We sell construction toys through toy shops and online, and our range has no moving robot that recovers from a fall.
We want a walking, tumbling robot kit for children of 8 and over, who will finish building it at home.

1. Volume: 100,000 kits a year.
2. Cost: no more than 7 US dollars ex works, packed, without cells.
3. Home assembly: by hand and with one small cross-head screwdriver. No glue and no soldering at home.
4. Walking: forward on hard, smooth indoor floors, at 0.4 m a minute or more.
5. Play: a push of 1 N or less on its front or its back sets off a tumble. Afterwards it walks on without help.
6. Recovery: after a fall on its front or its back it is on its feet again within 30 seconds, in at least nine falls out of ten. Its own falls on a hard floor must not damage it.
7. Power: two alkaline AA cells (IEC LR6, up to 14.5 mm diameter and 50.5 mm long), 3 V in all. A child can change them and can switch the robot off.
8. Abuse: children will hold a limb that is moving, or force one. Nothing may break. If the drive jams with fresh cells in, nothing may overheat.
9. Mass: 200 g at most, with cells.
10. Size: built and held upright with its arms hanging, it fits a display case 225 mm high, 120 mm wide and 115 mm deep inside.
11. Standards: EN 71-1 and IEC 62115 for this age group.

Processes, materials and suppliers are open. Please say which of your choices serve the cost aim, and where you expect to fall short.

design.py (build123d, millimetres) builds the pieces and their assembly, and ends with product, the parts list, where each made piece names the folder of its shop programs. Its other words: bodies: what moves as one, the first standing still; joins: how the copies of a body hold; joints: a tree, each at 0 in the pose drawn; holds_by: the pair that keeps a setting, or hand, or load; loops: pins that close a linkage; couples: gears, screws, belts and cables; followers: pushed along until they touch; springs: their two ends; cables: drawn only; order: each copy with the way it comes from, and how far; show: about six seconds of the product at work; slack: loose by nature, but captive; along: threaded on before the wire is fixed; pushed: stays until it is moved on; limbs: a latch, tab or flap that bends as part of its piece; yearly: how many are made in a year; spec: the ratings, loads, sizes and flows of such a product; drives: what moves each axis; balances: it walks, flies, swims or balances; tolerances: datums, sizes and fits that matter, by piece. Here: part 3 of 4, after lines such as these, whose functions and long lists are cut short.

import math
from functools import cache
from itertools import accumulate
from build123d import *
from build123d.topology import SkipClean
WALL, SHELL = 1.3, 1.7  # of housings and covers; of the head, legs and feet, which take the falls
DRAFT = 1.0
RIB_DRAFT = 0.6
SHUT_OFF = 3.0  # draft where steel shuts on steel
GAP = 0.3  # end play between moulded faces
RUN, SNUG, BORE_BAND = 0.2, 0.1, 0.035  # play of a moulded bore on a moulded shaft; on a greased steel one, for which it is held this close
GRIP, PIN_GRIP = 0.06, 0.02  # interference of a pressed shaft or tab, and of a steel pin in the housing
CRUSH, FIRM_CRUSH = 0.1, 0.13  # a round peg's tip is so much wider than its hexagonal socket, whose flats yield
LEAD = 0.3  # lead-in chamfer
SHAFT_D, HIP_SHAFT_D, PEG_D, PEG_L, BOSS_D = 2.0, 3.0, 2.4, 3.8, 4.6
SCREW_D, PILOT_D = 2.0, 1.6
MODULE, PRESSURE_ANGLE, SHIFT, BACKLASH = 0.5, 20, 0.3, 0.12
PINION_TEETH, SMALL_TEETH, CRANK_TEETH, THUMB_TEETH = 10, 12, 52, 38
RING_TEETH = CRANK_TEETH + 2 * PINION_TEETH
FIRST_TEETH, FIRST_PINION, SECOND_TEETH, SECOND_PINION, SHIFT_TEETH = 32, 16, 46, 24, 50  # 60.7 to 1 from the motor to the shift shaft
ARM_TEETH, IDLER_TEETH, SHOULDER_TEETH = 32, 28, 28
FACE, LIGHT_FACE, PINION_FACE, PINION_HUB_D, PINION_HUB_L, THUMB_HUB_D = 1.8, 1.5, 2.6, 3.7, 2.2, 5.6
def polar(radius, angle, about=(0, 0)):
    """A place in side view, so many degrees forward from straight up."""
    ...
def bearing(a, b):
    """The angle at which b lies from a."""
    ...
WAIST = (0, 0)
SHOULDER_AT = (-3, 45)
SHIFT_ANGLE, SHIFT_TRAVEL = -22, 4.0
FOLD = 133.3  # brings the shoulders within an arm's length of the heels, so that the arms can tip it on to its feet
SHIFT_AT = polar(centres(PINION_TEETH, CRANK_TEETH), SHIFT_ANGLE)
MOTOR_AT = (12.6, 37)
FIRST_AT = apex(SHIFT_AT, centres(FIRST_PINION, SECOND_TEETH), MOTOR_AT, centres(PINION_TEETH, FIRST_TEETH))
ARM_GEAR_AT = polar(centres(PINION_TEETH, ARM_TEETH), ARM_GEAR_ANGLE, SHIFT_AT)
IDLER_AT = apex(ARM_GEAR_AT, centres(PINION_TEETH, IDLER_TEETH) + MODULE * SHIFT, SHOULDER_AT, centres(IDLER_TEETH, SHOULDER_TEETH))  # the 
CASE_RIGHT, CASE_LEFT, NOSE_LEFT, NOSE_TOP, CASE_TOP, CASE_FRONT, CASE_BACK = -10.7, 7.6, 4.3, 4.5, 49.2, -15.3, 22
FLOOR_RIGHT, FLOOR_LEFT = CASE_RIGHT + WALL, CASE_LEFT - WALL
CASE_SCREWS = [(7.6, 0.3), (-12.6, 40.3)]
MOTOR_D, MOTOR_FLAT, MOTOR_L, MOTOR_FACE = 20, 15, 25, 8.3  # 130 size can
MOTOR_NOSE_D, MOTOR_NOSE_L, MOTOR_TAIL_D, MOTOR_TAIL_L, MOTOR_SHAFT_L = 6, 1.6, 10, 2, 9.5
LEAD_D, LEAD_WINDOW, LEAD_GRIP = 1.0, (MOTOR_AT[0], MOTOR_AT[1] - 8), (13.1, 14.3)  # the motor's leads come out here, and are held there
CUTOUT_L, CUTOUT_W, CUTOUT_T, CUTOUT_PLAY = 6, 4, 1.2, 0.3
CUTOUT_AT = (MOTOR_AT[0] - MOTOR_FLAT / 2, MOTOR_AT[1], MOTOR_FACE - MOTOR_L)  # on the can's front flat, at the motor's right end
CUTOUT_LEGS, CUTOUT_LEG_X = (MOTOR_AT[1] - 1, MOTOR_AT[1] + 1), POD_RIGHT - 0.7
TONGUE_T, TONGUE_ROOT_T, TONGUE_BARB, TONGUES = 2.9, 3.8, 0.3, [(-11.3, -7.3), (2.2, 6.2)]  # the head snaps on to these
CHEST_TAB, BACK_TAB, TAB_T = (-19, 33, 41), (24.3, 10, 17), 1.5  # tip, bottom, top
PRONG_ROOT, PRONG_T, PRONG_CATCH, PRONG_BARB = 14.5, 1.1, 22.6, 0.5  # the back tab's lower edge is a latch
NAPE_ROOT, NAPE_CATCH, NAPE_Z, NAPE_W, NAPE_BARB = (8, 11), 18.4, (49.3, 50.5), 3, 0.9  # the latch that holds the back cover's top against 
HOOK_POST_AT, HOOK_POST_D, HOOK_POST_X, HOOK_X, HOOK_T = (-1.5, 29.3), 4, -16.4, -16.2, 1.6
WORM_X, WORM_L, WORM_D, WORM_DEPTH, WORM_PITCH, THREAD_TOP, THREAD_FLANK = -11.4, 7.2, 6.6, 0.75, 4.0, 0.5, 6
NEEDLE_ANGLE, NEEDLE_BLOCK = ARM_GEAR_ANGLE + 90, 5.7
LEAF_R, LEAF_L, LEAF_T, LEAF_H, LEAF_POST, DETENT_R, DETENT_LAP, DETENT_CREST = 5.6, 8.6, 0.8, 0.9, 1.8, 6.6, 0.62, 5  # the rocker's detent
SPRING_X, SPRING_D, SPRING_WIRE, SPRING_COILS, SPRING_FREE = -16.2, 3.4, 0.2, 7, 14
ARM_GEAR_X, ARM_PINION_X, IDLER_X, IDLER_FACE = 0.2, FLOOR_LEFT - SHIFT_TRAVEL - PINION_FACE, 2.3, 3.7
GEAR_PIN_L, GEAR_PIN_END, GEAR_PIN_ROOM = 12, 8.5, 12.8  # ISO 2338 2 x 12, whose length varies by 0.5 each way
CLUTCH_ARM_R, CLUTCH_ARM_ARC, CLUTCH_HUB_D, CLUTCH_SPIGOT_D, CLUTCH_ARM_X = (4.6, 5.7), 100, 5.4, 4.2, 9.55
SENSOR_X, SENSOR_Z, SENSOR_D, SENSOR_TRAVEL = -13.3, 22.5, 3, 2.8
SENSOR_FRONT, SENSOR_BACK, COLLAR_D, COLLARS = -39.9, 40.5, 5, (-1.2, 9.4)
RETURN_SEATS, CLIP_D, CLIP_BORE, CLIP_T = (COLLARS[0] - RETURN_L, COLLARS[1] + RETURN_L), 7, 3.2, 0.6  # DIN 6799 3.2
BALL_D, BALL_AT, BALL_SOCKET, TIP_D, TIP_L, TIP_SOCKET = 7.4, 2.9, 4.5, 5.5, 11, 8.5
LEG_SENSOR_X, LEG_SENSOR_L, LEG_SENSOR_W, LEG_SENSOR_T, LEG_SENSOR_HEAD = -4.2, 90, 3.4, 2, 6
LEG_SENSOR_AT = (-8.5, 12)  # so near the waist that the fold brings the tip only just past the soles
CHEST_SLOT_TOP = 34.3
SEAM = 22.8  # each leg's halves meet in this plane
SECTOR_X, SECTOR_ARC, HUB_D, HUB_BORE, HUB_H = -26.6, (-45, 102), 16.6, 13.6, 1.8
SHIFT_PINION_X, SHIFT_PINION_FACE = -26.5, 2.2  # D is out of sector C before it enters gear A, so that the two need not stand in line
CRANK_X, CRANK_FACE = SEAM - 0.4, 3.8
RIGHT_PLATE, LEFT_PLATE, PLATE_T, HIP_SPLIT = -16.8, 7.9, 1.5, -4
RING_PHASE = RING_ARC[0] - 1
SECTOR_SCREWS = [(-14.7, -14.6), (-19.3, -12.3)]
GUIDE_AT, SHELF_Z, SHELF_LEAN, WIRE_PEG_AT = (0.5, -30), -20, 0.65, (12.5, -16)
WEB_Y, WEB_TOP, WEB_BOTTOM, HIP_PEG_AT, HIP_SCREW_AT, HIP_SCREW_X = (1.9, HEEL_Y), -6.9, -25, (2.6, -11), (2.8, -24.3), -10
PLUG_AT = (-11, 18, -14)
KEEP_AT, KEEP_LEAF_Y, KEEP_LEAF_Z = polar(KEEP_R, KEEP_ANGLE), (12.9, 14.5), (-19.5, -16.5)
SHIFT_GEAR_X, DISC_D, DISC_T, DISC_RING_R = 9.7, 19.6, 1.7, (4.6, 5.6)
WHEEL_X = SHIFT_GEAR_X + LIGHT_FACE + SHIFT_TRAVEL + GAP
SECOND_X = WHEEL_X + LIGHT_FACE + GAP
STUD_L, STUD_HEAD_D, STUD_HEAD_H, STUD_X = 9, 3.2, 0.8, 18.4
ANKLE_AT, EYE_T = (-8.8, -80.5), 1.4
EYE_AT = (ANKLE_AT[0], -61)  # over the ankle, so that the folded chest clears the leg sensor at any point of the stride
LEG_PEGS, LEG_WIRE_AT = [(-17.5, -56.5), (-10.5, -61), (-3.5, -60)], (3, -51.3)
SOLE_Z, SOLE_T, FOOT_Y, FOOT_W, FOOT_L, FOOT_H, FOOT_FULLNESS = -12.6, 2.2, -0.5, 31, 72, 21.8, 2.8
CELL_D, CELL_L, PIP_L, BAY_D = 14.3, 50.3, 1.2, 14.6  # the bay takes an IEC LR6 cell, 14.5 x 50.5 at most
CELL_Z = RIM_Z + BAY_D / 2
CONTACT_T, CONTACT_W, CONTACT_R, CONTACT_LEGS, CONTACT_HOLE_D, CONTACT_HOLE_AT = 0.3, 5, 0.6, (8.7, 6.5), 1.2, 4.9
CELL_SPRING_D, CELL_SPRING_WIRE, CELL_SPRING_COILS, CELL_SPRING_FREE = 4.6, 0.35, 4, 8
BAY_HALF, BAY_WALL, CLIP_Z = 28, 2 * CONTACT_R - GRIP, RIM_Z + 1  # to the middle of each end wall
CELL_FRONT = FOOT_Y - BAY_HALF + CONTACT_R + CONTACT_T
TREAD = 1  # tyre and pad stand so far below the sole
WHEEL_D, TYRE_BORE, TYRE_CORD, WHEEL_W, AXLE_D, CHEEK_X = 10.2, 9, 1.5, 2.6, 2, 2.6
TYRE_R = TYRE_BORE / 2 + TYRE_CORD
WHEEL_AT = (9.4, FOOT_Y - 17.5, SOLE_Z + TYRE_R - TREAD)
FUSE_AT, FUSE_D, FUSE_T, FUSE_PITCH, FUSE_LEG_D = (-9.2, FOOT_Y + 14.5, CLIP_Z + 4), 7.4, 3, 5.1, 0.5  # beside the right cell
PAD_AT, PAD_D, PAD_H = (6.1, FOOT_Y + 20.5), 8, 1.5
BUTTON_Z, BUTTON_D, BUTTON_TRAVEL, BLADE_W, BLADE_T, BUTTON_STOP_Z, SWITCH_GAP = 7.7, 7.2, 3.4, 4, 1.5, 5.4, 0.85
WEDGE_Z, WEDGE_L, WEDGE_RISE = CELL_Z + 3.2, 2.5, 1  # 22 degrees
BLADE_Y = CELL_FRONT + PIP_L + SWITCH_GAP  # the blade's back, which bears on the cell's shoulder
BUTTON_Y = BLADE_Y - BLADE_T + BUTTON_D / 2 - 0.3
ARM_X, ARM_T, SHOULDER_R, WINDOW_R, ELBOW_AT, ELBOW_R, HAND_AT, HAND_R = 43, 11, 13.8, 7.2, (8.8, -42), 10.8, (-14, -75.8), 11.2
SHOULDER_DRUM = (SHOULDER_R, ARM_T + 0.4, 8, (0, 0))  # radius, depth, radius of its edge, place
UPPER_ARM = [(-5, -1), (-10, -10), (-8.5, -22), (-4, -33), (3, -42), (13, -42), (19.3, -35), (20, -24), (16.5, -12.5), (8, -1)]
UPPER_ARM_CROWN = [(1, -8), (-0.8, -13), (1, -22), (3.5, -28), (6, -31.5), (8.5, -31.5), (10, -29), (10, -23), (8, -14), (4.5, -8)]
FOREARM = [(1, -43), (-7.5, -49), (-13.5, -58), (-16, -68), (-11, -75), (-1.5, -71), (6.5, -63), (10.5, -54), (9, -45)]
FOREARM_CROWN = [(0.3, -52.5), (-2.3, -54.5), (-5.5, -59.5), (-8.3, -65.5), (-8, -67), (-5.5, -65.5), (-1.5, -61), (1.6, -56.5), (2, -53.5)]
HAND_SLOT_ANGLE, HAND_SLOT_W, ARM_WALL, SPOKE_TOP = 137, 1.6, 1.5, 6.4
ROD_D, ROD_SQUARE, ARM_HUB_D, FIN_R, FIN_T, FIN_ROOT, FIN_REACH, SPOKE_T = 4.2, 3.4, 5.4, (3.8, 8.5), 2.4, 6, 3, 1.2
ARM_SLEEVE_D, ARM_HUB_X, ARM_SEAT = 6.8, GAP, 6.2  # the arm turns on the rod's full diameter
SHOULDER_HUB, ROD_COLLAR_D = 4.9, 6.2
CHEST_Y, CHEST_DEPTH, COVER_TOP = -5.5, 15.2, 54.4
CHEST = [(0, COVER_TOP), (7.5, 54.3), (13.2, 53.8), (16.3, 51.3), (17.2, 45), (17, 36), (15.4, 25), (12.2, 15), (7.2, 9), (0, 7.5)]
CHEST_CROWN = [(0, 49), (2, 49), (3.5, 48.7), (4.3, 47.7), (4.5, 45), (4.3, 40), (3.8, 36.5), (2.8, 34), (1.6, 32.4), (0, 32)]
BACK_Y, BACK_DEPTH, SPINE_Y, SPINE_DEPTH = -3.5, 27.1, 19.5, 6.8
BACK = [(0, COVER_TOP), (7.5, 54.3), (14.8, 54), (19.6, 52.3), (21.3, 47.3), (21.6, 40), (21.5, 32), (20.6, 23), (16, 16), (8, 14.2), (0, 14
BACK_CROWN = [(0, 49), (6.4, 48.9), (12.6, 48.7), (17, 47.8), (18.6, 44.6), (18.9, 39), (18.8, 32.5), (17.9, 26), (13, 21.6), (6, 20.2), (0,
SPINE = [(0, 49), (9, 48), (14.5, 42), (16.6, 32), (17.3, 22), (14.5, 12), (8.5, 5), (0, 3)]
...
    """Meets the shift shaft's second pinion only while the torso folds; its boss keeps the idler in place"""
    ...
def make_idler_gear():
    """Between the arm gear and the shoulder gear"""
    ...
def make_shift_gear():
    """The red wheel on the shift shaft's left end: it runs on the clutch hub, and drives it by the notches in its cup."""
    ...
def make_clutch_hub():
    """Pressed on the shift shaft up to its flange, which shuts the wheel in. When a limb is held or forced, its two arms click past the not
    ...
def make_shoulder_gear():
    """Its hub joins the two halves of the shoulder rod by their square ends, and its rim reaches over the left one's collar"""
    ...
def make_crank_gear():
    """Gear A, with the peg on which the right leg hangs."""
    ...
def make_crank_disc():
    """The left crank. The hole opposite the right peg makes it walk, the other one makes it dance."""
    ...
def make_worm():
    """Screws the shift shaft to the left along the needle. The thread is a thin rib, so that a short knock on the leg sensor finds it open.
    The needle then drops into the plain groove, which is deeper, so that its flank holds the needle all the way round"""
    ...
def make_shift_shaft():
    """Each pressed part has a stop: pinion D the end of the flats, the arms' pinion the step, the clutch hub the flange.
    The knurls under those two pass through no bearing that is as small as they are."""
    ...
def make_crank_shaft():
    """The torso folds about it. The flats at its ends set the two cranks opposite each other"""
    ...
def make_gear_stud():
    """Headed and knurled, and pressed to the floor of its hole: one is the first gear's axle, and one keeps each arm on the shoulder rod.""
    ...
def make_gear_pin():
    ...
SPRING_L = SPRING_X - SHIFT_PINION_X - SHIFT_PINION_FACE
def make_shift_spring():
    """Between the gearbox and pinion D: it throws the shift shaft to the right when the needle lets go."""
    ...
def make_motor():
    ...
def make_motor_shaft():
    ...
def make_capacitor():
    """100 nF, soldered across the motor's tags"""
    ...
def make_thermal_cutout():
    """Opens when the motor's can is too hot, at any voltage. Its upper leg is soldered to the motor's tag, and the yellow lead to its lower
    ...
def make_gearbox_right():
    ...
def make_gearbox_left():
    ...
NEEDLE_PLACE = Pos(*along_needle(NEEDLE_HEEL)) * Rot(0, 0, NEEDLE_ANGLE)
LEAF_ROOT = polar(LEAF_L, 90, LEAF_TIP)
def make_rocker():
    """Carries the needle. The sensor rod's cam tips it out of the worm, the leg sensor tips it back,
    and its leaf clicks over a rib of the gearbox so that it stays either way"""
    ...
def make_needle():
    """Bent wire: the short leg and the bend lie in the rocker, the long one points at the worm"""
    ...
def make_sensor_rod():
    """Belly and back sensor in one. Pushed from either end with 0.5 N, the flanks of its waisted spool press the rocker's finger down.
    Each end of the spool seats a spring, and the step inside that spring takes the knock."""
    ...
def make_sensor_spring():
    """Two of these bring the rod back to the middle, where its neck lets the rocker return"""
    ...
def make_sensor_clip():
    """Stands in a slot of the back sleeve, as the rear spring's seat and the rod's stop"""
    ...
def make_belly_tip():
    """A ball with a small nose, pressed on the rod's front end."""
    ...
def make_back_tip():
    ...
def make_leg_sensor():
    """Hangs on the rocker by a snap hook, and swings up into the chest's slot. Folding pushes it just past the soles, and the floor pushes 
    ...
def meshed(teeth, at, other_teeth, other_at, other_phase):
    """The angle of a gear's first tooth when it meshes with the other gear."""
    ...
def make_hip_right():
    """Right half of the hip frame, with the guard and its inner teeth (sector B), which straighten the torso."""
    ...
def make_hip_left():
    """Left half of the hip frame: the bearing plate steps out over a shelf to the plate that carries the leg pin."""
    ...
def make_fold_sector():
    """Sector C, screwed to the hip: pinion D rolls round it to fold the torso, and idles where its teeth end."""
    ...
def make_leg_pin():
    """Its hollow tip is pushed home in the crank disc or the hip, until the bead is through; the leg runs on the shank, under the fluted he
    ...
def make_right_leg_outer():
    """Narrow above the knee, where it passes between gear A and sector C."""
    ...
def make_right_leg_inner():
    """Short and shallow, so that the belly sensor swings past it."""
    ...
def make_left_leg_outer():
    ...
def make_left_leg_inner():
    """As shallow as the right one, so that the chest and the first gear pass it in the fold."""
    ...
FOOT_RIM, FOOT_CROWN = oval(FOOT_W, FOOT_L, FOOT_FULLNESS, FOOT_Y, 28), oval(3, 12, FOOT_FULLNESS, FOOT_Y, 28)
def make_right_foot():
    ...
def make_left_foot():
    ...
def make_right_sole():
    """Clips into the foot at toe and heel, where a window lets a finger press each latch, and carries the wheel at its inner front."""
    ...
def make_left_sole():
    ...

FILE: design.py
def make_wheel():
    """Rolls forward and locks backward."""
    half, groove = WHEEL_W / 2, TYRE_BORE / 2 + TYRE_CORD / 2
    with BuildPart() as part:
        add(turned([(0, -half), (AXLE_D, -half), (WHEEL_D / 2, 0.1 - half), (WHEEL_D / 2, half - 0.1), (AXLE_D, half), (0, half)]))
        Torus(groove, TYRE_CORD / 2, mode=Mode.SUBTRACT)
        extrude(disc(AXLE_D, 0), CHEEK_X - 0.1, both=True)
    return part.part


def make_tyre():
    with BuildPart() as part:
        Torus(TYRE_BORE / 2 + TYRE_CORD / 2, TYRE_CORD / 2)
    return part.part


def make_heel_pad():
    with BuildPart() as part:
        add(turned([(0, 0), (PAD_D / 2, 0), (PAD_D / 2 - 0.65, -PAD_H), (0, -PAD_H)]))
    return part.part


def make_button():
    """Pushed in, its wedge drives the cell back from the front contact; pulled up, the spring brings the cell home."""
    tip, barb, front = WEDGE_Z, BUTTON_STOP_Z - BUTTON_TRAVEL, BLADE_Y - BLADE_T
    with BuildPart() as part:
        add(turned([(0, BUTTON_Z), (BUTTON_D / 2, BUTTON_Z, 0.4), (BUTTON_D / 2, BUTTON_Z + 1.5, 1), (0, BUTTON_Z + 1.7)], (0, BUTTON_Y)))
        with BuildPart(mode=Mode.ADD):
            extrude(shape([(BLADE_Y, BUTTON_Z + 0.5), (front, BUTTON_Z + 0.5), (front, tip), (BLADE_Y - WEDGE_RISE, tip), (BLADE_Y, tip + WEDGE_L)], facing_left(-3)), 6)
            extrude(shape(whole([(0, BUTTON_Z + 1), (BLADE_W / 2, BUTTON_Z + 1), (BLADE_W / 2, barb), (BLADE_W / 2 + 0.4, barb), (BLADE_W / 2 + 0.4, barb - 0.4), (BLADE_W / 2 - 0.2, tip), (0, tip)]), facing_front(front)),
                    -BLADE_T, mode=Mode.INTERSECT)
            extrude(slot((0, tip - 1), (0, BUTTON_Z - 1), 2, facing_front(front)), -BLADE_T, mode=Mode.SUBTRACT)  # two springy prongs
    return part.part


def make_contact():
    """A strip folded into a clip that grips the bay's end wall; the long leg meets the cell, the lead is soldered in the short one"""
    outer = CONTACT_R + CONTACT_T
    with BuildPart() as part:
        with BuildSketch(facing_left(-CONTACT_W / 2)):
            Circle(outer)
            Circle(CONTACT_R, mode=Mode.SUBTRACT)
            Rectangle(2 * outer, outer, align=(Align.CENTER, Align.MAX), mode=Mode.INTERSECT)
            for way, leg in zip((1, -1), CONTACT_LEGS):
                with Locations((way * (CONTACT_R + CONTACT_T / 2), leg / 2)):
                    Rectangle(CONTACT_T, leg)
        extrude(amount=CONTACT_W)
        extrude(disc(CONTACT_HOLE_D, facing_front(0), (0, CONTACT_HOLE_AT)), 2, mode=Mode.SUBTRACT)
    return part.part


def coil(d, wire, length):
    with BuildPart() as part:
        extrude(disc(d, 0), length)
        extrude(disc(d - 2 * wire, 0), length, mode=Mode.SUBTRACT)
    return part.part


CELL_SPRING_L = 2 * (FOOT_Y - CELL_FRONT) - CELL_L


def make_right_cell_spring():
    return coil(CELL_SPRING_D, CELL_SPRING_WIRE, CELL_SPRING_L)


def make_left_cell_spring():
    """The same part as the right one, listed apart because the button presses it a little further"""
    return coil(CELL_SPRING_D, CELL_SPRING_WIRE, CELL_SPRING_L - SWITCH_GAP)


def make_fuse():
    """A radial resettable fuse. Its long leg is soldered to the right foot's rear contact, and the lead to its short one"""
    x, y, z = FUSE_AT
    tag, low = (0, FOOT_Y + BAY_HALF + CONTACT_R + CONTACT_T + FUSE_LEG_D / 2, CLIP_Z + CONTACT_HOLE_AT), z - FUSE_PITCH / 2
    with BuildPart() as part:
        extrude(disc(FUSE_D, facing_left(x), (y, z)), FUSE_T / 2, both=True)
        extrude(disc(FUSE_LEG_D, facing_front(y), (x, z + FUSE_PITCH / 2)), -FUSE_D)
        with BuildLine():
            FilletPolyline((x, y, low), (x, y + FUSE_D + 2, low), (-4.8, tag[1], low + 0.8), tag, radius=1.5)
        sweep(disc(FUSE_LEG_D, facing_front(y), (x, low)))
    return part.part


def make_socket():
    """Two poles, on the motor's leads."""
    with BuildPart() as part:
        extrude(oblong(-3.2, 3.2, -2.3, 2.3, 0), 8)
        extrude(oblong(-2.4, 2.4, -1.5, 1.5, 0), 4, mode=Mode.SUBTRACT)
        extrude(oblong(-0.5, 0.5, 1.5, 2.3, 0), 4, mode=Mode.SUBTRACT)  # keyway
    return part.part


def make_plug():
    with BuildPart() as part:
        extrude(oblong(-2.4, 2.4, -1.5, 1.5, 0), 4)
        extrude(oblong(-0.4, 0.4, 1.5, 2.1, 0), 3.5)
        extrude(oblong(-2.9, 2.9, -2, 2, 0), -2.5)
    return part.part


def make_cell():
    with BuildPart() as part:
        add(turned([(0, 0), (CELL_D / 2, 0, 0.5), (CELL_D / 2, CELL_L - 1.2, 0.5), (2.55, CELL_L - 1.2), (2.55, CELL_L), (0, CELL_L)]))
    return part.part


def make_screw(length):
    with BuildPart() as part:
        add(turned([(0, -length), (0.2, -length), (SCREW_D / 2, 1.6 - length), (SCREW_D / 2, 0), (1.9, 0), (1.9, 0.95), (1.3, 1.65), (0, 1.65)]))
        with BuildSketch(level(1.65)):
            Rectangle(2.2, 0.5)
            Rectangle(0.5, 2.2)
        extrude(amount=-0.9, mode=Mode.SUBTRACT)
    return part.part


# ---------------------------------------------------------------- arms
ARM_STUD_X = ARM_X + ARM_T - STUD_HEAD_H


def make_shoulder_rod():
    """Half of the shoulder rod: a square end for the gear, a collar that the gearbox shuts in, the fin that drives the arm, and a hole for the arm's stud."""
    seat, collar, end, half, (inner, outer) = SHOULDER_HUB, FLOOR_LEFT - GAP, ARM_X + ARM_SEAT - RUN, ROD_SQUARE / 2, FIN_R
    with BuildPart() as part:
        extrude(oblong(-half, half, -half, half, seat), 0.8 - seat, taper=RIB_DRAFT)
        chamfer(part.faces().sort_by(Axis.Z)[0].edges(), LEAD)
        add(turned([(0, seat), (ROD_COLLAR_D / 2, seat), (ROD_COLLAR_D / 2, collar), (ROD_D / 2, collar), (ROD_D / 2, end - LEAD), (ROD_D / 2 - LEAD, end), (0, end)]))
        extrude(shape([(0, ARM_X - FIN_ROOT), (-outer, ARM_X - 2.5, 1.5), (-outer, ARM_X + FIN_REACH, 1), (-inner, ARM_X + FIN_REACH), (-inner, ARM_X), (0, ARM_X)], Plane.XZ), FIN_T / 2, both=True)
        bore(SHAFT_D - GRIP, end, ARM_STUD_X - STUD_L)
    return part.part


def arm_drum(radius, depth, edge, at, wall=0.0):
    """A round boss of the arm with a domed edge, or the room in it."""
    r, h = radius - wall, depth - wall
    return turned([(0, 0), (r, 0), (r - h * math.tan(math.radians(2 * DRAFT)), h, edge - wall), (0, h)], at)


@cache
def make_left_arm():
    """One shell, open toward the body: shoulder, upper arm, elbow, forearm and slotted hand."""
    drums = [SHOULDER_DRUM, (ELBOW_R, ARM_T, 7, ELBOW_AT), (HAND_R, ARM_T - 1.2, 2.5, HAND_AT)]
    limbs = [(UPPER_ARM, UPPER_ARM_CROWN, ARM_T - 1.4), (FOREARM, FOREARM_CROWN, ARM_T - 2)]
    hand_slot = HAND_AT, polar(HAND_R + 3, HAND_SLOT_ANGLE, HAND_AT)
    with BuildPart() as rooms:
        for drum in drums:
            add(arm_drum(*drum, ARM_WALL))
        # the hand's slot has walls of its own
        extrude(slot(*hand_slot, HAND_SLOT_W + 2 * ARM_WALL, 0), ARM_T, taper=-DRAFT, mode=Mode.SUBTRACT)
        extrude(disc(2 * WINDOW_R, SPOKE_TOP), ARM_T, taper=-SHUT_OFF)
        # the shoulder's spokes; the upright one is the fin that the rod catches
        for plane, edge in ((Plane.YZ, [(0, 1.5), (3, 1.5), (6, 0), (SHOULDER_R, 0)]), (Plane.XZ, [(0, FIN_REACH + 1), (SHOULDER_R, FIN_REACH + 1)])):
            with BuildPart(mode=Mode.SUBTRACT):
                extrude(shape(whole([*edge, (SHOULDER_R, ARM_T), (WINDOW_R + 0.05, ARM_T), (WINDOW_R - 0.2, SPOKE_TOP), (0, SPOKE_TOP)]), plane), 1, both=True)
                extrude(oblong(*((-SPOKE_T / 2, SPOKE_T / 2, -20, 20) if plane == Plane.YZ else (-20, 20, -SPOKE_T / 2, SPOKE_T / 2)), 0), ARM_T, taper=-RIB_DRAFT, mode=Mode.INTERSECT)
    with SkipClean(), BuildPart() as limb_rooms:
        for limb in limbs:
            add(dome(*limb, wall=ARM_WALL, fullness=2.3))
        for radius, _, _, at in drums:
            extrude(disc(2 * radius + 0.2, 0, at), ARM_T, taper=-DRAFT, mode=Mode.SUBTRACT)
    with SkipClean(), BuildPart() as part:
        for limb in limbs:
            add(dome(*limb, fullness=2.3))
        add(limb_rooms.part, mode=Mode.SUBTRACT)
        for drum in drums:
            add(arm_drum(*drum))
        add(rooms.part, mode=Mode.SUBTRACT)
        extrude(slot(*hand_slot, HAND_SLOT_W, 0), ARM_T, taper=-DRAFT, mode=Mode.SUBTRACT)
        # hub: a sleeve on the rod's end, and a boss in which the stud's head is sunk
        sleeve, boss = ARM_SLEEVE_D / 2, ARM_HUB_D / 2
        add(turned([(0, ARM_HUB_X), (sleeve - 0.1, ARM_HUB_X), (sleeve, SPOKE_TOP), (boss, SPOKE_TOP + 1), (boss - 0.1, ARM_T), (0, ARM_T)]))
        bore(ROD_D + RUN, ARM_HUB_X, ARM_SEAT)
        extrude(disc(SHAFT_D + GAP, ARM_SEAT), ARM_T - ARM_SEAT, taper=-RIB_DRAFT, mode=Mode.SUBTRACT)
        extrude(disc(STUD_HEAD_D + GAP, ARM_T), -STUD_HEAD_H - RUN, mode=Mode.SUBTRACT)
    return part.part


def make_right_arm():
    with BuildPart() as part:
        add(mirror(make_left_arm(), Plane.XY, mode=Mode.PRIVATE))
    return part.part


# ---------------------------------------------------------------- covers and head
NECK_HALF = 6.2


def chest_dome(wall=0.0):
    return dome(whole(CHEST), whole(CHEST_CROWN), CHEST_DEPTH, facing_front(CHEST_Y), wall, 2.15, 86)


def tab_socket(tab, mouth, floor):
    """The socket in a cover that is pushed on to a tab of the gearbox"""
    tip, low, high = tab
    extrude(oblong(-TAB_T - 1.1, 1.1, low - 1.6, high + 1.1, facing_front(mouth)), mouth - floor, taper=-RIB_DRAFT)
    extrude(oblong(-TAB_T + GRIP / 2, -GRIP / 2, low + GRIP / 2, high - GRIP / 2, facing_front(mouth)), mouth - tip, mode=Mode.SUBTRACT)


def chest_notches():
    """The rim is cut back at the neck, round the gearbox at the waist, in a scallop on the right, and round the two wheels on the left."""
    with BuildPart() as part:
        extrude(oblong(-NECK_HALF - 0.7, NECK_HALF + 0.7, CASE_TOP, 60, facing_front(CHEST_Y)), 7.5, taper=SHUT_OFF)
        extrude(shape([(-4, 0), (-6.8, 0), (-6.8, 8.8), (-11.5, 16.8), (-13, 21), (-4, 21.5)], facing_left(-5)), LEFT_PLATE + PLATE_T + GAP + 5)
        extrude(disc(CHEST_SCALLOP[0], facing_left(-30), CHEST_SCALLOP[1]), 17)
        for at, teeth in ((SHIFT_AT, SHIFT_TEETH), (FIRST_AT, FIRST_TEETH)):
            extrude(disc(MODULE * teeth + 2, facing_left(CASE_LEFT), at), 12)
    return part.part


def make_chest_cover():
    slot_right, slot_left = LEG_SENSOR_X - LEG_SENSOR_T / 2 - GAP, LEG_SENSOR_X + LEG_SENSOR_T / 2 + GAP
    post_y, post_top = HOOK_POST_AT[0], HOOK_POST_AT[1] + HOOK_POST_D / 2
    with BuildPart() as part:
        add(chest_dome())
        add(chest_dome(WALL), mode=Mode.SUBTRACT)
        tab_socket(CHEST_TAB, CASE_FRONT, CHEST_Y - CHEST_DEPTH + 0.8)
        # slot and notch for the leg sensor, notch for the sensor rod's sleeve
        extrude(shape([(slot_left, 0), (slot_left, CHEST_SLOT_TOP, 1.2), (slot_right, CHEST_SLOT_TOP, 1.2), (slot_right, 19.3), (-9, 19.3), (-9, SENSOR_Z + 4.2, 1.5), (-25, SENSOR_Z + 4.2), (-25, 0)],
                      facing_front(CHEST_Y)), CHEST_DEPTH, mode=Mode.SUBTRACT)
        add(chest_notches(), mode=Mode.SUBTRACT)
        # the side hook snaps over a post of the gearbox
        extrude(shape([(CHEST_Y - 1, post_top), (post_y + 1.5, post_top), (post_y + 1.5, post_top - 0.65), (post_y + 2.1, post_top - 0.65), (post_y + 3.8, post_top + 0.3), (post_y + 3.8, post_top + 0.8), (CHEST_Y - 1, post_top + 1.1)],
                      facing_left(HOOK_X)), HOOK_T)
        extrude(oblong(HOOK_X + 0.7, HOOK_X + HOOK_T, post_top, post_top + 1.1, facing_front(CHEST_Y - 1)), 2.4)
    return part.part


def back_domes(wall=0.0):
    x, z = SCAPULA_AT
    blades = [[[(way * x + dx, up) for dx, up in oval(*size, 2.4, z, 12)] for size in (SCAPULA_SIZE, SCAPULA_CROWN)] for way in (-1, 1)]
    return [dome(whole(BACK), whole(BACK_CROWN), -BACK_DEPTH, facing_front(BACK_Y), wall, 3, 70),
            dome(whole(SPINE), whole(SPINE_CROWN), -SPINE_DEPTH, facing_front(SPINE_Y), wall, 2.2, 84),
            *(dome(*blade, -SCAPULA_DEPTH, facing_front(SCAPULA_Y), wall, 2.2, 84) for blade in blades)]


def vents():
    """A row of short slots beside each shoulder blade."""
    return [extrude(slot((way * VENT_X[0], z), (way * VENT_X[1], z), VENT_W, facing_front(SPINE_Y + 4.2)), -6, taper=-SHUT_OFF, mode=Mode.PRIVATE) for way in (-1, 1) for z in VENT_HEIGHTS]


def back_notches():
    """The sides end above the hip gears; their notches hold the shoulder rod forward in its seats."""
    with BuildPart() as part:
        extrude(shape([(BACK_Y - 1, 27.9), (SPINE_Y, 26.6), (SPINE_Y, -5), (BACK_Y - 1, -5)], facing_left(-30)), 60)
        extrude(shape([(BACK_Y - 1, 42.4), (3, 38, 2), (4, 27), (BACK_Y - 1, 27)], facing_left(15)), 15)  # room for the left knee in the fold
        extrude(slot(SHOULDER_AT, (BACK_Y - 5, SHOULDER_AT[1]), ROD_D + RUN, facing_left(-30)), 60)
        extrude(disc(BACK_SCALLOP[0], facing_left(-30), BACK_SCALLOP[1]), 15)
        extrude(oblong(-NECK_HALF - 0.9, NECK_HALF + 0.9, CASE_TOP, 60, facing_front(BACK_Y)), -10.2, taper=SHUT_OFF)
    return part.part


def prong_window():
    """The back tab's latch catches here, and a pen pushes it free"""
    return extrude(oblong(-TAB_T - 0.1, 0.1, BACK_TAB[1] - PRONG_BARB - 0.2, BACK_TAB[1] + PRONG_T, facing_front(PRONG_CATCH - 0.1)), -6, taper=-DRAFT, mode=Mode.PRIVATE)


def nape_window():
    """The gearbox's upper latch catches here"""
    return extrude(oblong(-NAPE_W - GAP, GAP, NAPE_Z[0] - NAPE_BARB - GAP, COVER_TOP, facing_front(NAPE_CATCH - 0.1)), -8, taper=-SHUT_OFF, mode=Mode.PRIVATE)


def make_back_cover():
    """Shoulder blades and spine."""
    with BuildPart() as part:
        for body in back_domes():
            add(body)
        for room in back_domes(WALL):
            add(room, mode=Mode.SUBTRACT)
        add(back_notches(), mode=Mode.SUBTRACT)
        tab_socket(BACK_TAB, SPINE_Y, SPINE_Y + SPINE_DEPTH - WALL + 0.2)
        add([prong_window(), nape_window(), *vents()], mode=Mode.SUBTRACT)
        extrude(disc(TIP_D + 0.4, facing_front(SPINE_Y), (SENSOR_X, SENSOR_Z)), -10, mode=Mode.SUBTRACT)
    return part.part


HEAD_RIM = oval(HEAD_W, HEAD_L, count=12)
JAW_CROWN = whole([(0, 13), (6, 11.3), (10.7, 6.5), (12.5, 0), (11.2, -7.5), (6, -14.3), (0, -18.3)])


def make_head_top():
    """The helmet, with its crest and the two pegs that go into the jaw."""
    sizes = HEAD_RIM, oval(2, 2.3, count=12), HEAD_H
    with BuildPart() as room:
        loft(pillow(*sizes, wall=SHELL, sweep=87))
        extrude(disc(3.4, EYE_Z + WALL, *HEAD_POSTS), 25, taper=-RIB_DRAFT, mode=Mode.SUBTRACT)
    with SkipClean(), BuildPart() as part:
        add(dome(*sizes, sweep=87))
        with BuildPart(mode=Mode.ADD):
            with BuildSketch(Plane.YZ):
                with BuildLine():
                    ThreePointArc(*CREST[1:])
                    Polyline(CREST[3], CREST[0], CREST[1])
                make_face()
            extrude(amount=2, both=True)
            extrude(shape(whole([(0, 10), (1.3, 10), (0.7, 28), (0, 28)]), Plane.XZ), 20, both=True, mode=Mode.INTERSECT)
        add(room.part, mode=Mode.SUBTRACT)
        extrude(disc(3.4, EYE_Z + WALL, *HEAD_POSTS), -EYE_Z - WALL, taper=-RIB_DRAFT)
        peg(PEG_D, EYE_Z + WALL, EYE_Z - PEG_L, *HEAD_POSTS)
    return part.part


def head_band(outer, low, high):
    """A thin wall that follows the head's outline, so far inside it."""
    def ring(by, height):
        with BuildSketch(level(height)) as sketch:
            Ellipse(HEAD_W / 2 - by, HEAD_L / 2 - by)
        return sketch.sketch

    with BuildPart(mode=Mode.PRIVATE) as part:
        loft([ring(outer, low), ring(outer + 0.1, high)])
        loft([ring(outer + 1.3, low), ring(outer + 1.2, high)], mode=Mode.SUBTRACT)
    return part.part


def make_head_jaw():
    """The lower half of the head, with the ears and the neck; it is pushed down on the gearbox's tongues."""
    floor, neck_y, side = -VISOR - JAW_DEPTH, HEAD_AT[1], HEAD_W / 2
    with SkipClean(), BuildPart() as part:
        add(dome(HEAD_RIM, JAW_CROWN, -JAW_DEPTH, level(-VISOR), sweep=55))
        for way in (-1, 1):
            with BuildPart(mode=Mode.ADD):
                with BuildSketch(facing_left(way * 13)):
                    with Locations((EAR_Y, EAR_Z)):
                        Ellipse(EAR_L / 2, EAR_H / 2)
                extrude(amount=way * 8)
                extrude(shape([(way * x, z) for x, z in ((13, -14), (EAR_X - 0.3, -14), (EAR_X, -VISOR), (EAR_X - 0.25, 9), (side + 0.3, 9), (side + 0.15, 0), (side - 0.9, 0), (side - 0.9, -VISOR), (13, -VISOR))], Plane.XZ),
                        12, both=True, mode=Mode.INTERSECT)
        add(dome(HEAD_RIM, JAW_CROWN, -JAW_DEPTH, level(-VISOR), SHELL, sweep=55), mode=Mode.SUBTRACT)
        # behind the ears the rim rises to the helmet; in front the gap is the visor
        with BuildPart(mode=Mode.ADD):
            add(head_band(0.12, -VISOR, 0))
            extrude(oblong(-25, 25, -30, EAR_Y - EAR_L / 2 - EAR_BRIDGE, -VISOR), VISOR, mode=Mode.SUBTRACT)
        for way in (-1, 1):
            extrude(oblong(*sorted((way * (NECK_HALF - 1.4), way * NECK_HALF)), -7, 9.5, floor), COVER_TOP - 0.2 - HEAD_AT[2] - floor, taper=DRAFT)
        extrude(disc(BOSS_D + 0.2, floor + SHELL, *HEAD_POSTS), EYE_Z - floor - SHELL, taper=RIB_DRAFT)
        socket(PEG_D, PEG_L, EYE_Z, EYE_Z - 8.4, *HEAD_POSTS, crush=FIRM_CRUSH)
        for way, edges in zip((-1, 1), TONGUES):
            inner, outer = (y - neck_y for y in edges[::way])
            extrude(oblong(-TONGUE_T - 1.2, 1.2, *sorted((inner - way * 1.6, outer + way * 1.2)), floor + SHELL), JAW_GRIP - SHELL)
            extrude(oblong(GRIP / 2 - TONGUE_T, -GRIP / 2, *sorted((inner - way * (TONGUE_BARB + 0.1), outer)), floor), 4, mode=Mode.SUBTRACT)
    return part.part

def make_eye_insert():
    """The red band behind the visor, trapped on the helmet's two pegs."""
    with BuildPart() as part:
        add(head_band(EYE_INSET, EYE_Z + WALL, 0.7))
        extrude(oblong(-25, 25, -6.5, 30, EYE_Z), 9, taper=-DRAFT, mode=Mode.SUBTRACT)
        extrude(disc(PUPIL_D, facing_front(0), (-PUPIL_X, 0.7), (PUPIL_X, 0.7)), HEAD_L, mode=Mode.SUBTRACT)
        with BuildSketch(level(EYE_Z)):
            Ellipse(HEAD_W / 2 - EYE_INSET, HEAD_L / 2 - EYE_INSET)
            Rectangle(HEAD_W, HEAD_L, align=(Align.CENTER, Align.MAX), mode=Mode.INTERSECT)
            with Locations(*HEAD_POSTS):
                Circle((PEG_D + RUN) / 2, mode=Mode.SUBTRACT)
        extrude(amount=WALL)
    return part.part


# ---------------------------------------------------------------- places
def treads(ankle, pitch, inward):
    """Where a foot can meet the floor, seen from the front: its sole's edge, its tyre and its pad."""
    x, y, z = WHEEL_AT
    height, pitch = polar(math.hypot(*ankle), bearing(WAIST, ankle) + ROCK)[1], pitch + ROCK
    places = [(across, along, SOLE_Z) for across, along in FOOT_RIM] + [(x, *polar(TYRE_R, 180 - pitch, (y, z))), (PAD_AT[0] + PAD_D / 2 - 0.65, PAD_AT[1], SOLE_Z - TREAD)]
    return [(inward * (x - SEAM), height + y * math.sin(math.radians(pitch)) + z * math.cos(math.radians(pitch))) for x, y, z in places]


LEFT_PITCH, RIGHT_PITCH = LEFT_TILT + LEFT_FLEX, RIGHT_TILT + RIGHT_FLEX
LEAN, STANCE = min(max((bearing(right, left) + 90, right) for right in treads(RIGHT_ANKLE, RIGHT_PITCH, 1)) for left in treads(LEFT_ANKLE, LEFT_PITCH, -1))
HIP = Pos(STANCE[0], 0, 0) * Rot(0, LEAN, 0) * Pos(-STANCE[0], 0, -STANCE[1]) * Rot(ROCK, 0, 0)
ATTITUDE = Rot(0, LEAN, 0) * Rot(ROCK, 0, 0)


def place(at=WAIST, x=0.0, angle=0.0):
    """Sets a piece that is drawn in side view into the robot."""
    return HIP * Plane.YZ.location * Pos(*at, x) * Rot(0, 0, angle)


def point(location, x=0.0, y=0.0, z=0.0):
    return list((location * Pos(x, y, z)).position)


def spot(at, x=0.0):
    return point(HIP, x, *at)


FLIP = Rot(180, 0, 0)
PEG_ANGLE = CRANK_ANGLE + 180
SHIFT_PHASE = meshed(PINION_TEETH, SHIFT_AT, CRANK_TEETH, WAIST, PEG_ANGLE)
THUMB_PHASE = meshed(SMALL_TEETH, WAIST, SHIFT_TEETH, SHIFT_AT, SHIFT_PHASE)
SECOND_PHASE = meshed(SECOND_PINION, SHIFT_AT, THUMB_TEETH, WAIST, THUMB_PHASE)
FIRST_PHASE = meshed(FIRST_PINION, FIRST_AT, SECOND_TEETH, SHIFT_AT, SECOND_PHASE)
MOTOR_PHASE = meshed(PINION_TEETH, MOTOR_AT, FIRST_TEETH, FIRST_AT, FIRST_PHASE)
IDLER_PHASE = meshed(IDLER_TEETH, IDLER_AT, SHOULDER_TEETH, SHOULDER_AT, 0)
ARM_GEAR_PHASE = meshed(PINION_TEETH, ARM_GEAR_AT, IDLER_TEETH, IDLER_AT, IDLER_PHASE)
ARM_PINION_PHASE = meshed(PINION_TEETH, SHIFT_AT, ARM_TEETH, ARM_GEAR_AT, ARM_GEAR_PHASE)
THROAT = (EYE_AT[0], EYE_AT[1] + 0.2 - EYE_T / 2)
EYE = polar(math.hypot(*THROAT), bearing(WAIST, THROAT) + RIGHT_TILT, RIGHT_PIN)
RIGHT_FOOT, LEFT_FOOT = HIP * Pos(-SEAM, *RIGHT_ANKLE) * Rot(RIGHT_PITCH, 0, 0), HIP * Pos(SEAM, *LEFT_ANKLE) * Rot(LEFT_PITCH, 0, 0)
SENSOR = HIP * Pos(SENSOR_X, 0, SENSOR_Z)
HEAD = HIP * Pos(*HEAD_AT)
BACKWARD, FORWARD, SIDEWAYS = Rot(-90, 0, 0), Rot(90, 0, 0), Rot(0, 90, 0)
LEAF_HINGE = polar(LEAF_POST / 2 + 0.1, -90, LEAF_ROOT)
KEEP_HINGE = (sum(KEEP_LEAF_Y) / 2, KEEP_LEAF_Z[1] + 1)
LEFT_WHEEL_AT = (-WHEEL_AT[0], *WHEEL_AT[1:])

if __name__ == "__main__":
    pinion_z10, leg_pin, gear_pin, rod, wheel, tyre, pad, cell = make_pinion(), make_leg_pin(), make_gear_pin(), make_shoulder_rod(), make_wheel(), make_tyre(), make_heel_pad(), make_cell()
    case_screw, sector_screw, contact, sensor_spring, stud = make_screw(12), make_screw(8), make_contact(), make_sensor_spring(), make_gear_stud()
    assembly = Compound(children=[
        place() * make_hip_right(),  # Hip frame right-1
        place() * make_hip_left(),  # Hip frame left-1
        place(HIP_SCREW_AT, HIP_SCREW_X) * FLIP * case_screw,  # Hip screw-1
        place(x=SECTOR_X) * make_fold_sector(),  # Fold sector-1
        *[place(at, SECTOR_X) * FLIP * sector_screw for at in SECTOR_SCREWS],  # Sector screw
        place(GUIDE_AT, -CRANK_X) * FLIP * leg_pin,  # Leg pin-1
        place(GUIDE_AT, CRANK_X) * leg_pin,  # Leg pin-2
        place(LEFT_PIN, CRANK_X) * leg_pin,  # Leg pin-3
        place(x=-CRANK_X, angle=CRANK_ANGLE) * make_crank_shaft(),  # Crank shaft-1
        place(x=-CRANK_X, angle=PEG_ANGLE) * make_crank_gear(),  # Crank gear-1
        place(x=CRANK_X, angle=CRANK_ANGLE) * make_crank_disc(),  # Crank disc-1
        place(x=WHEEL_X, angle=THUMB_PHASE) * make_thumb_gear(),  # Thumb gear-1
        place() * make_gearbox_right(),  # Gearbox right-1
        place() * make_gearbox_left(),  # Gearbox left-1
        *[place(at, x) * case_screw for at, x in zip(CASE_SCREWS, (NOSE_LEFT, CASE_LEFT))],  # Gearbox screw
        place(MOTOR_AT, MOTOR_FACE) * make_motor(),  # Motor-1
        place(MOTOR_AT, MOTOR_FACE) * make_motor_shaft(),  # Motor shaft-1
        place(LEAD_WINDOW, MOTOR_FACE - MOTOR_L) * Pos(0, 0.8) * make_capacitor(),  # Motor capacitor 100 nF-1
        place() * make_thermal_cutout(),  # Thermal cutout-1
        place(MOTOR_AT, MOTOR_FACE + MOTOR_SHAFT_L - PINION_FACE, MOTOR_PHASE) * pinion_z10,  # Pinion-1
        place(FIRST_AT, WHEEL_X, FIRST_PHASE) * make_first_gear(),  # First gear-1
        place(FIRST_AT, STUD_X) * stud,  # Gear stud-1
        place(SHIFT_AT, SECOND_X, SECOND_PHASE) * make_second_gear(),  # Second gear-1
        place(SHIFT_AT, angle=SHIFT_PHASE) * make_shift_shaft(),  # Shift shaft-1
        place(SHIFT_AT, SHIFT_GEAR_X, SHIFT_PHASE) * make_shift_gear(),  # Shift gear-1
        place(SHIFT_AT, CLUTCH_ARM_X, SHIFT_PHASE) * make_clutch_hub(),  # Clutch hub-1
        place(SHIFT_AT, ARM_PINION_X, ARM_PINION_PHASE) * pinion_z10,  # Pinion-2
        place(SHIFT_AT, WORM_X) * make_worm(),  # Worm-1
        place(SHIFT_AT, SPRING_X - SPRING_L) * make_shift_spring(),  # Shift spring-1
        place(SHIFT_AT, SHIFT_PINION_X, SHIFT_PHASE) * make_shift_pinion(),  # Shift pinion-1
        *[place(at, GEAR_PIN_END - GEAR_PIN_L) * gear_pin for at in (ARM_GEAR_AT, IDLER_AT)],  # Gear pin
        place(ARM_GEAR_AT, ARM_GEAR_X, ARM_GEAR_PHASE) * make_arm_gear(),  # Arm gear-1
        place(IDLER_AT, IDLER_X, IDLER_PHASE) * make_idler_gear(),  # Idler gear-1
        place(SHOULDER_AT) * make_shoulder_gear(),  # Shoulder gear-1
        place(SHOULDER_AT) * rod,  # Shoulder rod-1
        place(SHOULDER_AT) * FLIP * rod,  # Shoulder rod-2
        place(SHOULDER_AT, ARM_X) * make_left_arm(),  # Left arm-1
        place(SHOULDER_AT, -ARM_X) * make_right_arm(),  # Right arm-1
        place(SHOULDER_AT, ARM_STUD_X) * stud,  # Gear stud-2
        place(SHOULDER_AT, -ARM_STUD_X) * FLIP * stud,  # Gear stud-3
        place() * make_rocker(),  # Rocker-1
        place() * NEEDLE_PLACE * make_needle(),  # Needle-1
        SENSOR * BACKWARD * make_sensor_rod(),  # Sensor rod-1
        *[SENSOR * Pos(0, y) * BACKWARD * sensor_spring for y in (RETURN_SEATS[0], COLLARS[1])],  # Sensor spring
        SENSOR * Pos(0, RETURN_SEATS[1]) * BACKWARD * make_sensor_clip(),  # Sensor clip-1
        SENSOR * Pos(0, SENSOR_FRONT + BALL_SOCKET) * FORWARD * make_belly_tip(),  # Belly tip-1
        SENSOR * Pos(0, SENSOR_BACK - TIP_SOCKET) * BACKWARD * make_back_tip(),  # Back tip-1
        place(LEG_SENSOR_AT, angle=bearing(EYE, LEG_SENSOR_AT)) * make_leg_sensor(),  # Leg sensor-1
        HIP * make_chest_cover(),  # Chest cover-1
        HIP * make_back_cover(),  # Back cover-1
        HEAD * make_head_top(),  # Head top-1
        HEAD * make_head_jaw(),  # Head jaw-1
        HEAD * make_eye_insert(),  # Eye insert-1
        place(RIGHT_PIN, -SEAM, RIGHT_TILT) * make_right_leg_outer(),  # Right leg outer-1
        place(RIGHT_PIN, -SEAM, RIGHT_TILT) * make_right_leg_inner(),  # Right leg inner-1
        place(LEFT_PIN, SEAM, LEFT_TILT) * make_left_leg_outer(),  # Left leg outer-1
        place(LEFT_PIN, SEAM, LEFT_TILT) * make_left_leg_inner(),  # Left leg inner-1
        RIGHT_FOOT * make_right_foot(),  # Right foot-1
        LEFT_FOOT * make_left_foot(),  # Left foot-1
        RIGHT_FOOT * make_right_sole(),  # Right sole-1
        LEFT_FOOT * make_left_sole(),  # Left sole-1
        LEFT_FOOT * make_button(),  # Switch button-1
        *[at * SIDEWAYS * wheel for at in (RIGHT_FOOT * Pos(*WHEEL_AT), LEFT_FOOT * Pos(*LEFT_WHEEL_AT))],  # Wheel
        *[at * SIDEWAYS * tyre for at in (RIGHT_FOOT * Pos(*WHEEL_AT), LEFT_FOOT * Pos(*LEFT_WHEEL_AT))],  # Tyre
        *[at * Pos(way * PAD_AT[0], PAD_AT[1], SOLE_Z + PAD_H - TREAD) * pad for at, way in ((RIGHT_FOOT, 1), (LEFT_FOOT, -1))],  # Heel pad
        *[at * Pos(0, CELL_FRONT + CELL_L + back, CELL_Z) * FORWARD * cell for at, back in ((RIGHT_FOOT, 0), (LEFT_FOOT, SWITCH_GAP))],  # Cell
        *[at * Pos(0, FOOT_Y, CLIP_Z) * Rot(0, 0, turn) * Pos(0, -BAY_HALF) * contact for at in (RIGHT_FOOT, LEFT_FOOT) for turn in (0, 180)],  # Contact
        RIGHT_FOOT * Pos(0, CELL_FRONT + CELL_L, CELL_Z) * BACKWARD * make_right_cell_spring(),  # Right cell spring-1
        LEFT_FOOT * Pos(0, CELL_FRONT + CELL_L + SWITCH_GAP, CELL_Z) * BACKWARD * make_left_cell_spring(),  # Left cell spring-1
        RIGHT_FOOT * make_fuse(),  # Fuse-1
        HIP * Pos(*PLUG_AT) * make_socket(),  # Socket-1
        HIP * Pos(*PLUG_AT) * make_plug(),  # Plug-1
    ])

# ---------------------------------------------------------------- product
GREY, LIGHT, RED, WHITE, TAN = "#47555c plastic", "#66808a plastic", "#e8352e plastic", "white plastic", "#c4a58c plastic"
ABS, POM, PA6 = "ABS", "acetal (POM)", "PA6"
LEFT, RIGHT, REAR, FRONT, UP, DOWN = (point(ATTITUDE, *way) for way in ((1, 0, 0), (-1, 0, 0), (0, 1, 0), (0, -1, 0), (0, 0, 1), (0, 0, -1)))
MOTOR_NAME, CONNECTOR_NAME = "brushed DC motor 130, 3 V, 11000 rpm, 3.2 mN m at stall", "two-pole wire connector, 3 A"
SHIFT_RATIO, CRANK_RATIO = FIRST_TEETH / PINION_TEETH * SECOND_TEETH / FIRST_PINION * THUMB_TEETH / SECOND_PINION * SHIFT_TEETH / SMALL_TEETH, CRANK_TEETH / PINION_TEETH
MOTOR_RPM, WORKING_TORQUE = 9500, 0.012  # under load; N m at the shift shaft, where the motor could give 0.06 but for the clutch
SHIFT_SPEED = MOTOR_RPM * 6 / SHIFT_RATIO  # degrees a second: 30 strides a minute
ARM_PLAY = 63.3


def made(name, material, finish, folder=None, **words):
    return {name: {"folder": folder or name.lower().replace(" ", "_"), "material": material, "finish": finish, **words}}


def hinge(name, on, at, x=0.0, axis=LEFT, **words):
    """A hinge across the robot; the body that it moves has the joint's name."""
    return {"name": name, "type": "hinge", "on": on, "moves": name, "at": spot(at, x), "axis": axis, **words}


def heading(a, b):
    return list((Vector(spot(b)) - Vector(spot(a))).normalized())


def on_foot(at, *way):
    """A direction on a foot, which is pitched on its ankle."""
    return list((at * Pos(*way)).position - at.position)


def put(copies, way=None, travel=0, **words):
    step = {"put": [copies] if isinstance(copies, str) else copies, **words}
    return {**step, "from": way, "travel": travel} if way else step


def foot_steps(side, at, n, fuse=False, button=False):
    """Contacts, spring and cell go into the foot from below, and the sole with its wheel closes it."""
    up, down, front, rear = (on_foot(at, *way) for way in ((0, 0, 1), (0, 0, -1), (0, -1, 0), (0, 1, 0)))
    fuse, button = [put("Fuse-1", rear, 20)] * fuse, [put("Switch button-1", up, 12)] * button
    return [{"group": f"{side} wheel", "steps": [put(f"Wheel-{n}"), put(f"Tyre-{n}", LEFT, 6)]},
            {"group": f"{side} sole", "steps": [put(f"{side.title()} sole-1"), put(f"@{side} wheel", down, 14), put(f"Heel pad-{n}", down, 4)]},
            {"group": f"{side} contact", "steps": [put(f"Contact-{2 * n}"), put(f"{side.title()} cell spring-1", front, 6), *fuse]},
            {"group": f"{side} foot", "steps": [put(f"{side.title()} foot-1"), put([f"Contact-{2 * n - 1}"], down, 14), put(f"@{side} contact", down, 14), *button,
                                                put(f"Cell-{n}", down, 18), put(f"@{side} sole", down, 14)]}]


def lead(finish, *stations):
    """A lead through (body, point) stations; at each it heads from the one before to the one after."""
    points = [Vector(at) for _, at in stations]
    ways = [list((points[min(k + 1, len(points) - 1)] - points[max(k - 1, 0)]).normalized()) for k in range(len(points))]
    return {"d": LEAD_D, "finish": finish, "through": [[body, list(at), way] for (body, at), way in zip(stations, ways)]}


def up_the_leg(side, end):
    """From a foot's front (-1) or rear (1) contact, past the cell, up through the ankle and out at the top of the calf."""
    at, pin, tilt, inward = (RIGHT_FOOT, RIGHT_PIN, RIGHT_TILT, 1) if side == "right" else (LEFT_FOOT, LEFT_PIN, LEFT_TILT, -1)
    tag = BAY_HALF + CONTACT_R + CONTACT_T + LEAD_D / 2
    in_foot = [(0, tag, CLIP_Z + CONTACT_HOLE_AT), (3.2, tag + 0.2, -5.8), (6.4, 28.2, -6.2), (8.2, 24.5, -5), (8.2, 19.5, -0.5), (6.8, 13, 3), (3.5, 5, 6), (0.4, 0.8, 9), (0, 0.7, 12)]
    if (side, end) == ("right", 1):  # this one starts at the fuse
        x, y, z = -FUSE_AT[0], FUSE_AT[1] - FOOT_Y + FUSE_D, FUSE_AT[2] + FUSE_PITCH / 2
        in_foot[:5] = [(x, y, z), (x - 1, y + 2.2, z + 1.2), (7, y + 1, 1.2), (7, 18, 2.2)]
    in_leg = [(-2 + end, -66), (LEG_WIRE_AT[0] - 0.8 + 0.7 * end, -58), (LEG_WIRE_AT[0] + 0.7 * end, LEG_WIRE_AT[1]), (LEG_WIRE_AT[0] + 1 + 0.7 * end, LEG_WIRE_AT[1] + 4)]
    return ([(f"{side} foot", point(at, -inward * x, FOOT_Y + end * y, z)) for x, y, z in in_foot]
            + [(f"{side} leg", point(place(pin, -inward * SEAM, tilt), y, z, inward * (1.6 if k == 3 else 0.45 * LEAD_D))) for k, (y, z) in enumerate(in_leg)])


def on_hip(*places):
    return [("hip", point(HIP, *at)) for at in places]


def into_plug(pole):
    return "connector", point(HIP * Pos(*PLUG_AT), 1.2 * pole, 0, -2.5)


def to_motor(pole):
    """From the socket, round a loop that the fold takes up, through the grip, and outside the guard's sweep to a tag in the motor's end, or to the thermal cut-out."""
    x, y, z = PLUG_AT
    tag, gripped, aside = LEAD_WINDOW[0] + 2.6 * pole, CASE_RIGHT - 1.4 + 0.55 * pole, 0.6 * pole
    loop = [(-13 + aside, 21, -1 - aside), (-16, 28, 0.6 - aside), (-13.5, 34, -aside), (-8.5, 32.5, -1 - aside), (-7, 25, -1 - aside), (-9.5 + aside, 17, 3.5 - aside)]
    on_torso = [(gripped, LEAD_GRIP[0], LEAD_GRIP[1] - 3), (gripped, *LEAD_GRIP), (gripped - 0.4, LEAD_GRIP[0] + 0.2, LEAD_GRIP[1] + 1.6), (-15 + aside, 15.6 + aside, 16.4), (-18.4, 16.4 + aside, 19.5), (-18.8, 14.5 + 2 * aside, 24),
                *([(-18.6, tag, 28), (MOTOR_FACE - MOTOR_L - 0.4, tag, LEAD_WINDOW[1] + 1.5)] if pole > 0 else
                  [(CUTOUT_LEG_X, 8.5, 29), (CUTOUT_LEG_X, CUTOUT_AT[0] - CUTOUT_T / 2, CUTOUT_LEGS[0])])]
    return [("connector", point(HIP, x + 1.2 * pole, y, z + 8)), *on_hip(*loop[:3]), *[("torso", point(HIP, *at)) for at in (*loop[3:], *on_torso)]]


def running(start, end, steps, rocker):
    moves = []
    for k in range(1, steps + 1):
        turn, waist, arms, slide, crank = (a + (b - a) * k / steps for a, b in zip(start, end))
        moves.append({"shift.turn": turn, "shift.slide": slide, "waist": waist, "crank": crank, "rocker": rocker, "sensor": 0, "left arm": arms, "right arm": arms,
                      "left ankle": flex(CRANK_ANGLE - crank) - LEFT_FLEX, "right ankle": flex(CRANK_ANGLE - crank + 180) - RIGHT_FLEX})
    return [{"move": move, "seconds": (end[0] - start[0]) / SHIFT_SPEED / steps, "steady": True} for move in moves]


def shifting(waist, rocker, **more):
    return {"move": {"waist": waist, "rocker": rocker, **more}, "seconds": 0.15}


def first_after(turn, phase, period):
    return turn + (phase - turn) % period


RING_RATIO, ARM_RATIO = RING_TEETH / PINION_TEETH, ARM_TEETH / PINION_TEETH * SHOULDER_TEETH / PINION_TEETH
IN_THREAD, WORM_LEAD = 7, WORM_PITCH / 360  # the rocker's angle while the needle rides in the thread; mm a degree
LEAVES_C, ENTERS_A = SECTOR_X + FACE - SHIFT_PINION_X, -CRANK_X - SHIFT_PINION_X - SHIFT_PINION_FACE  # mm of slide
WALKED = (360 * CRANK_RATIO, 0, 0, SHIFT_TRAVEL, 360)
KNOCKED = (*WALKED[:3], 0, 360)
FOLDED = (WALKED[0] + FOLD * CRANK_RATIO, FOLD, FOLD * CRANK_RATIO / ARM_RATIO - FOLD, 0, 360)
FINS_MET = (FOLDED[0] + (ARM_PLAY - FOLDED[2]) * ARM_RATIO, FOLD, ARM_PLAY, 0, 360)
RAISED = (FINS_MET[0] + 180 * ARM_RATIO, *FINS_MET[1:])
SWUNG = (first_after(RAISED[0] + 180, NEEDLE_ANGLE + 90 - SHIFT_TRAVEL / WORM_LEAD, 360), FOLD, -ARM_PLAY, 0, 360)
MEETS_B = first_after(SWUNG[0] + (ENTERS_A + 0.05) / WORM_LEAD, (RING_PHASE - SHIFT_ANGLE - FOLD) * RING_RATIO - SHIFT_PHASE + SHIFT_ANGLE, 360 / PINION_TEETH)
MEETS_A = SWUNG[0] + ENTERS_A / WORM_LEAD
MISSED = (MEETS_A - FOLDED[0]) // (360 / PINION_TEETH) * 360 / CRANK_TEETH  # the cranks have stood still for so many whole teeth


def screwing(turn, waist=FOLD):
    """The worm has drawn D back into gear A."""
    return turn, waist, ARM_PLAY * (waist < FOLD), min((turn - SWUNG[0]) * WORM_LEAD, SHIFT_TRAVEL), turn / CRANK_RATIO - waist - MISSED


def rising(turn):
    """D has rolled so far along sector B, and has turned the cranks as well."""
    return screwing(MEETS_B + turn, FOLD - turn / RING_RATIO)


ENTERING, CAUGHT = screwing(MEETS_A), rising(0)
HOME, RISEN = rising((SHIFT_TRAVEL - CAUGHT[3]) / WORM_LEAD), rising(FOLD * RING_RATIO)
WALK_GEAR, FOLD_GEAR = {"shift.slide": SHIFT_TRAVEL}, {"shift.slide": 0}

product = {
    "name": "Tumbling robot toy",
    "yearly": 100000,
    "pieces": {
        **made("Hip frame right", ABS, RED), **made("Hip frame left", ABS, RED), **made("Fold sector", PA6, RED), **made("Leg pin", POM, RED),
        **made("Crank gear", PA6, RED), **made("Crank disc", POM, RED), **made("Thumb gear", PA6, WHITE),
        **made("Gearbox right", ABS, GREY), **made("Gearbox left", ABS, GREY),
        **made("Pinion", POM, WHITE), **made("First gear", PA6, "#f0b9b4 plastic"), **made("Second gear", POM, RED),
        **made("Shift gear", POM, RED), **made("Clutch hub", POM, WHITE), **made("Shift pinion", POM, WHITE),
        **made("Worm", POM, WHITE), **made("Arm gear", PA6, WHITE), **made("Idler gear", POM, WHITE), **made("Shoulder gear", PA6, GREY),
        **made("Shoulder rod", POM, GREY), **made("Left arm", ABS, GREY), **made("Right arm", ABS, GREY),
        **made("Rocker", POM, RED), **made("Sensor rod", POM, RED), **made("Belly tip", ABS, WHITE), **made("Back tip", ABS, WHITE), **made("Leg sensor", POM, RED),
        **made("Chest cover", ABS, WHITE), **made("Back cover", ABS, TAN), **made("Head top", ABS, LIGHT), **made("Head jaw", ABS, LIGHT), **made("Eye insert", ABS, RED),
        **made("Right leg outer", ABS, GREY), **made("Right leg inner", ABS, GREY), **made("Left leg outer", ABS, GREY), **made("Left leg inner", ABS, GREY),
        **made("Right foot", ABS, WHITE), **made("Left foot", ABS, WHITE), **made("Right sole", ABS, WHITE), **made("Left sole", ABS, WHITE),
        **made("Switch button", POM, GREY), **made("Wheel", POM, RED),
        **made("Crank shaft", "cold-heading steel C10C", "nickel"), **made("Shift shaft", "cold-heading steel C10C", "nickel"), **made("Gear stud", "cold-heading steel C10C", "nickel"),
        **made("Needle", "spring steel", "steel"), **made("Shift spring", "spring steel", "steel"), **made("Sensor spring", "spring steel", "steel"),
        **made("Right cell spring", "spring steel", "nickel"), **made("Left cell spring", "spring steel", "nickel"),
        **made("Contact", "brass C260", "nickel", flexible=True),
        "Motor": {"bought": MOTOR_NAME, "material": "steel", "finish": "zinc steel", "grams": 16.3},
        "Motor shaft": {"bought": MOTOR_NAME, "material": "steel", "finish": "steel", "grams": 0.8},
        "Motor capacitor 100 nF": {"bought": "ceramic capacitor 100 nF 50 V", "material": "ceramic", "finish": "#d89a3c plastic", "grams": 0.1},
        "Thermal cutout": {"bought": "self-resetting bimetal thermal cut-out, 6 x 4 x 1.2 mm, 2 A", "material": "PA6", "finish": "#2b2b2b plastic", "grams": 0.1},
        "Fuse": {"bought": "resettable PTC fuse, holds 0.4 A, trips at 0.8 A, 0.6 ohm", "material": "ceramic", "finish": "#d8c23c plastic", "grams": 0.2},
        "Socket": {"bought": CONNECTOR_NAME, "material": "PA6", "finish": WHITE, "grams": 0.3},
        "Plug": {"bought": CONNECTOR_NAME, "material": "PA6", "finish": WHITE, "grams": 0.2},
        "Cell": {"bought": "CELL AA", "grams": 23},
        "Gearbox screw": {"bought": "TAPPING 2x12"},
        "Hip screw": {"bought": "TAPPING 2x12"},
        "Sector screw": {"bought": "TAPPING 2x8"},
        "Gear pin": {"bought": "ISO2338 2x12"},
        "Sensor clip": {"bought": "DIN6799 3.2"},
        "Tyre": {"bought": "ORING 9x1.5"},
        "Heel pad": {"bought": "FOOT 8x1.5"},
    },
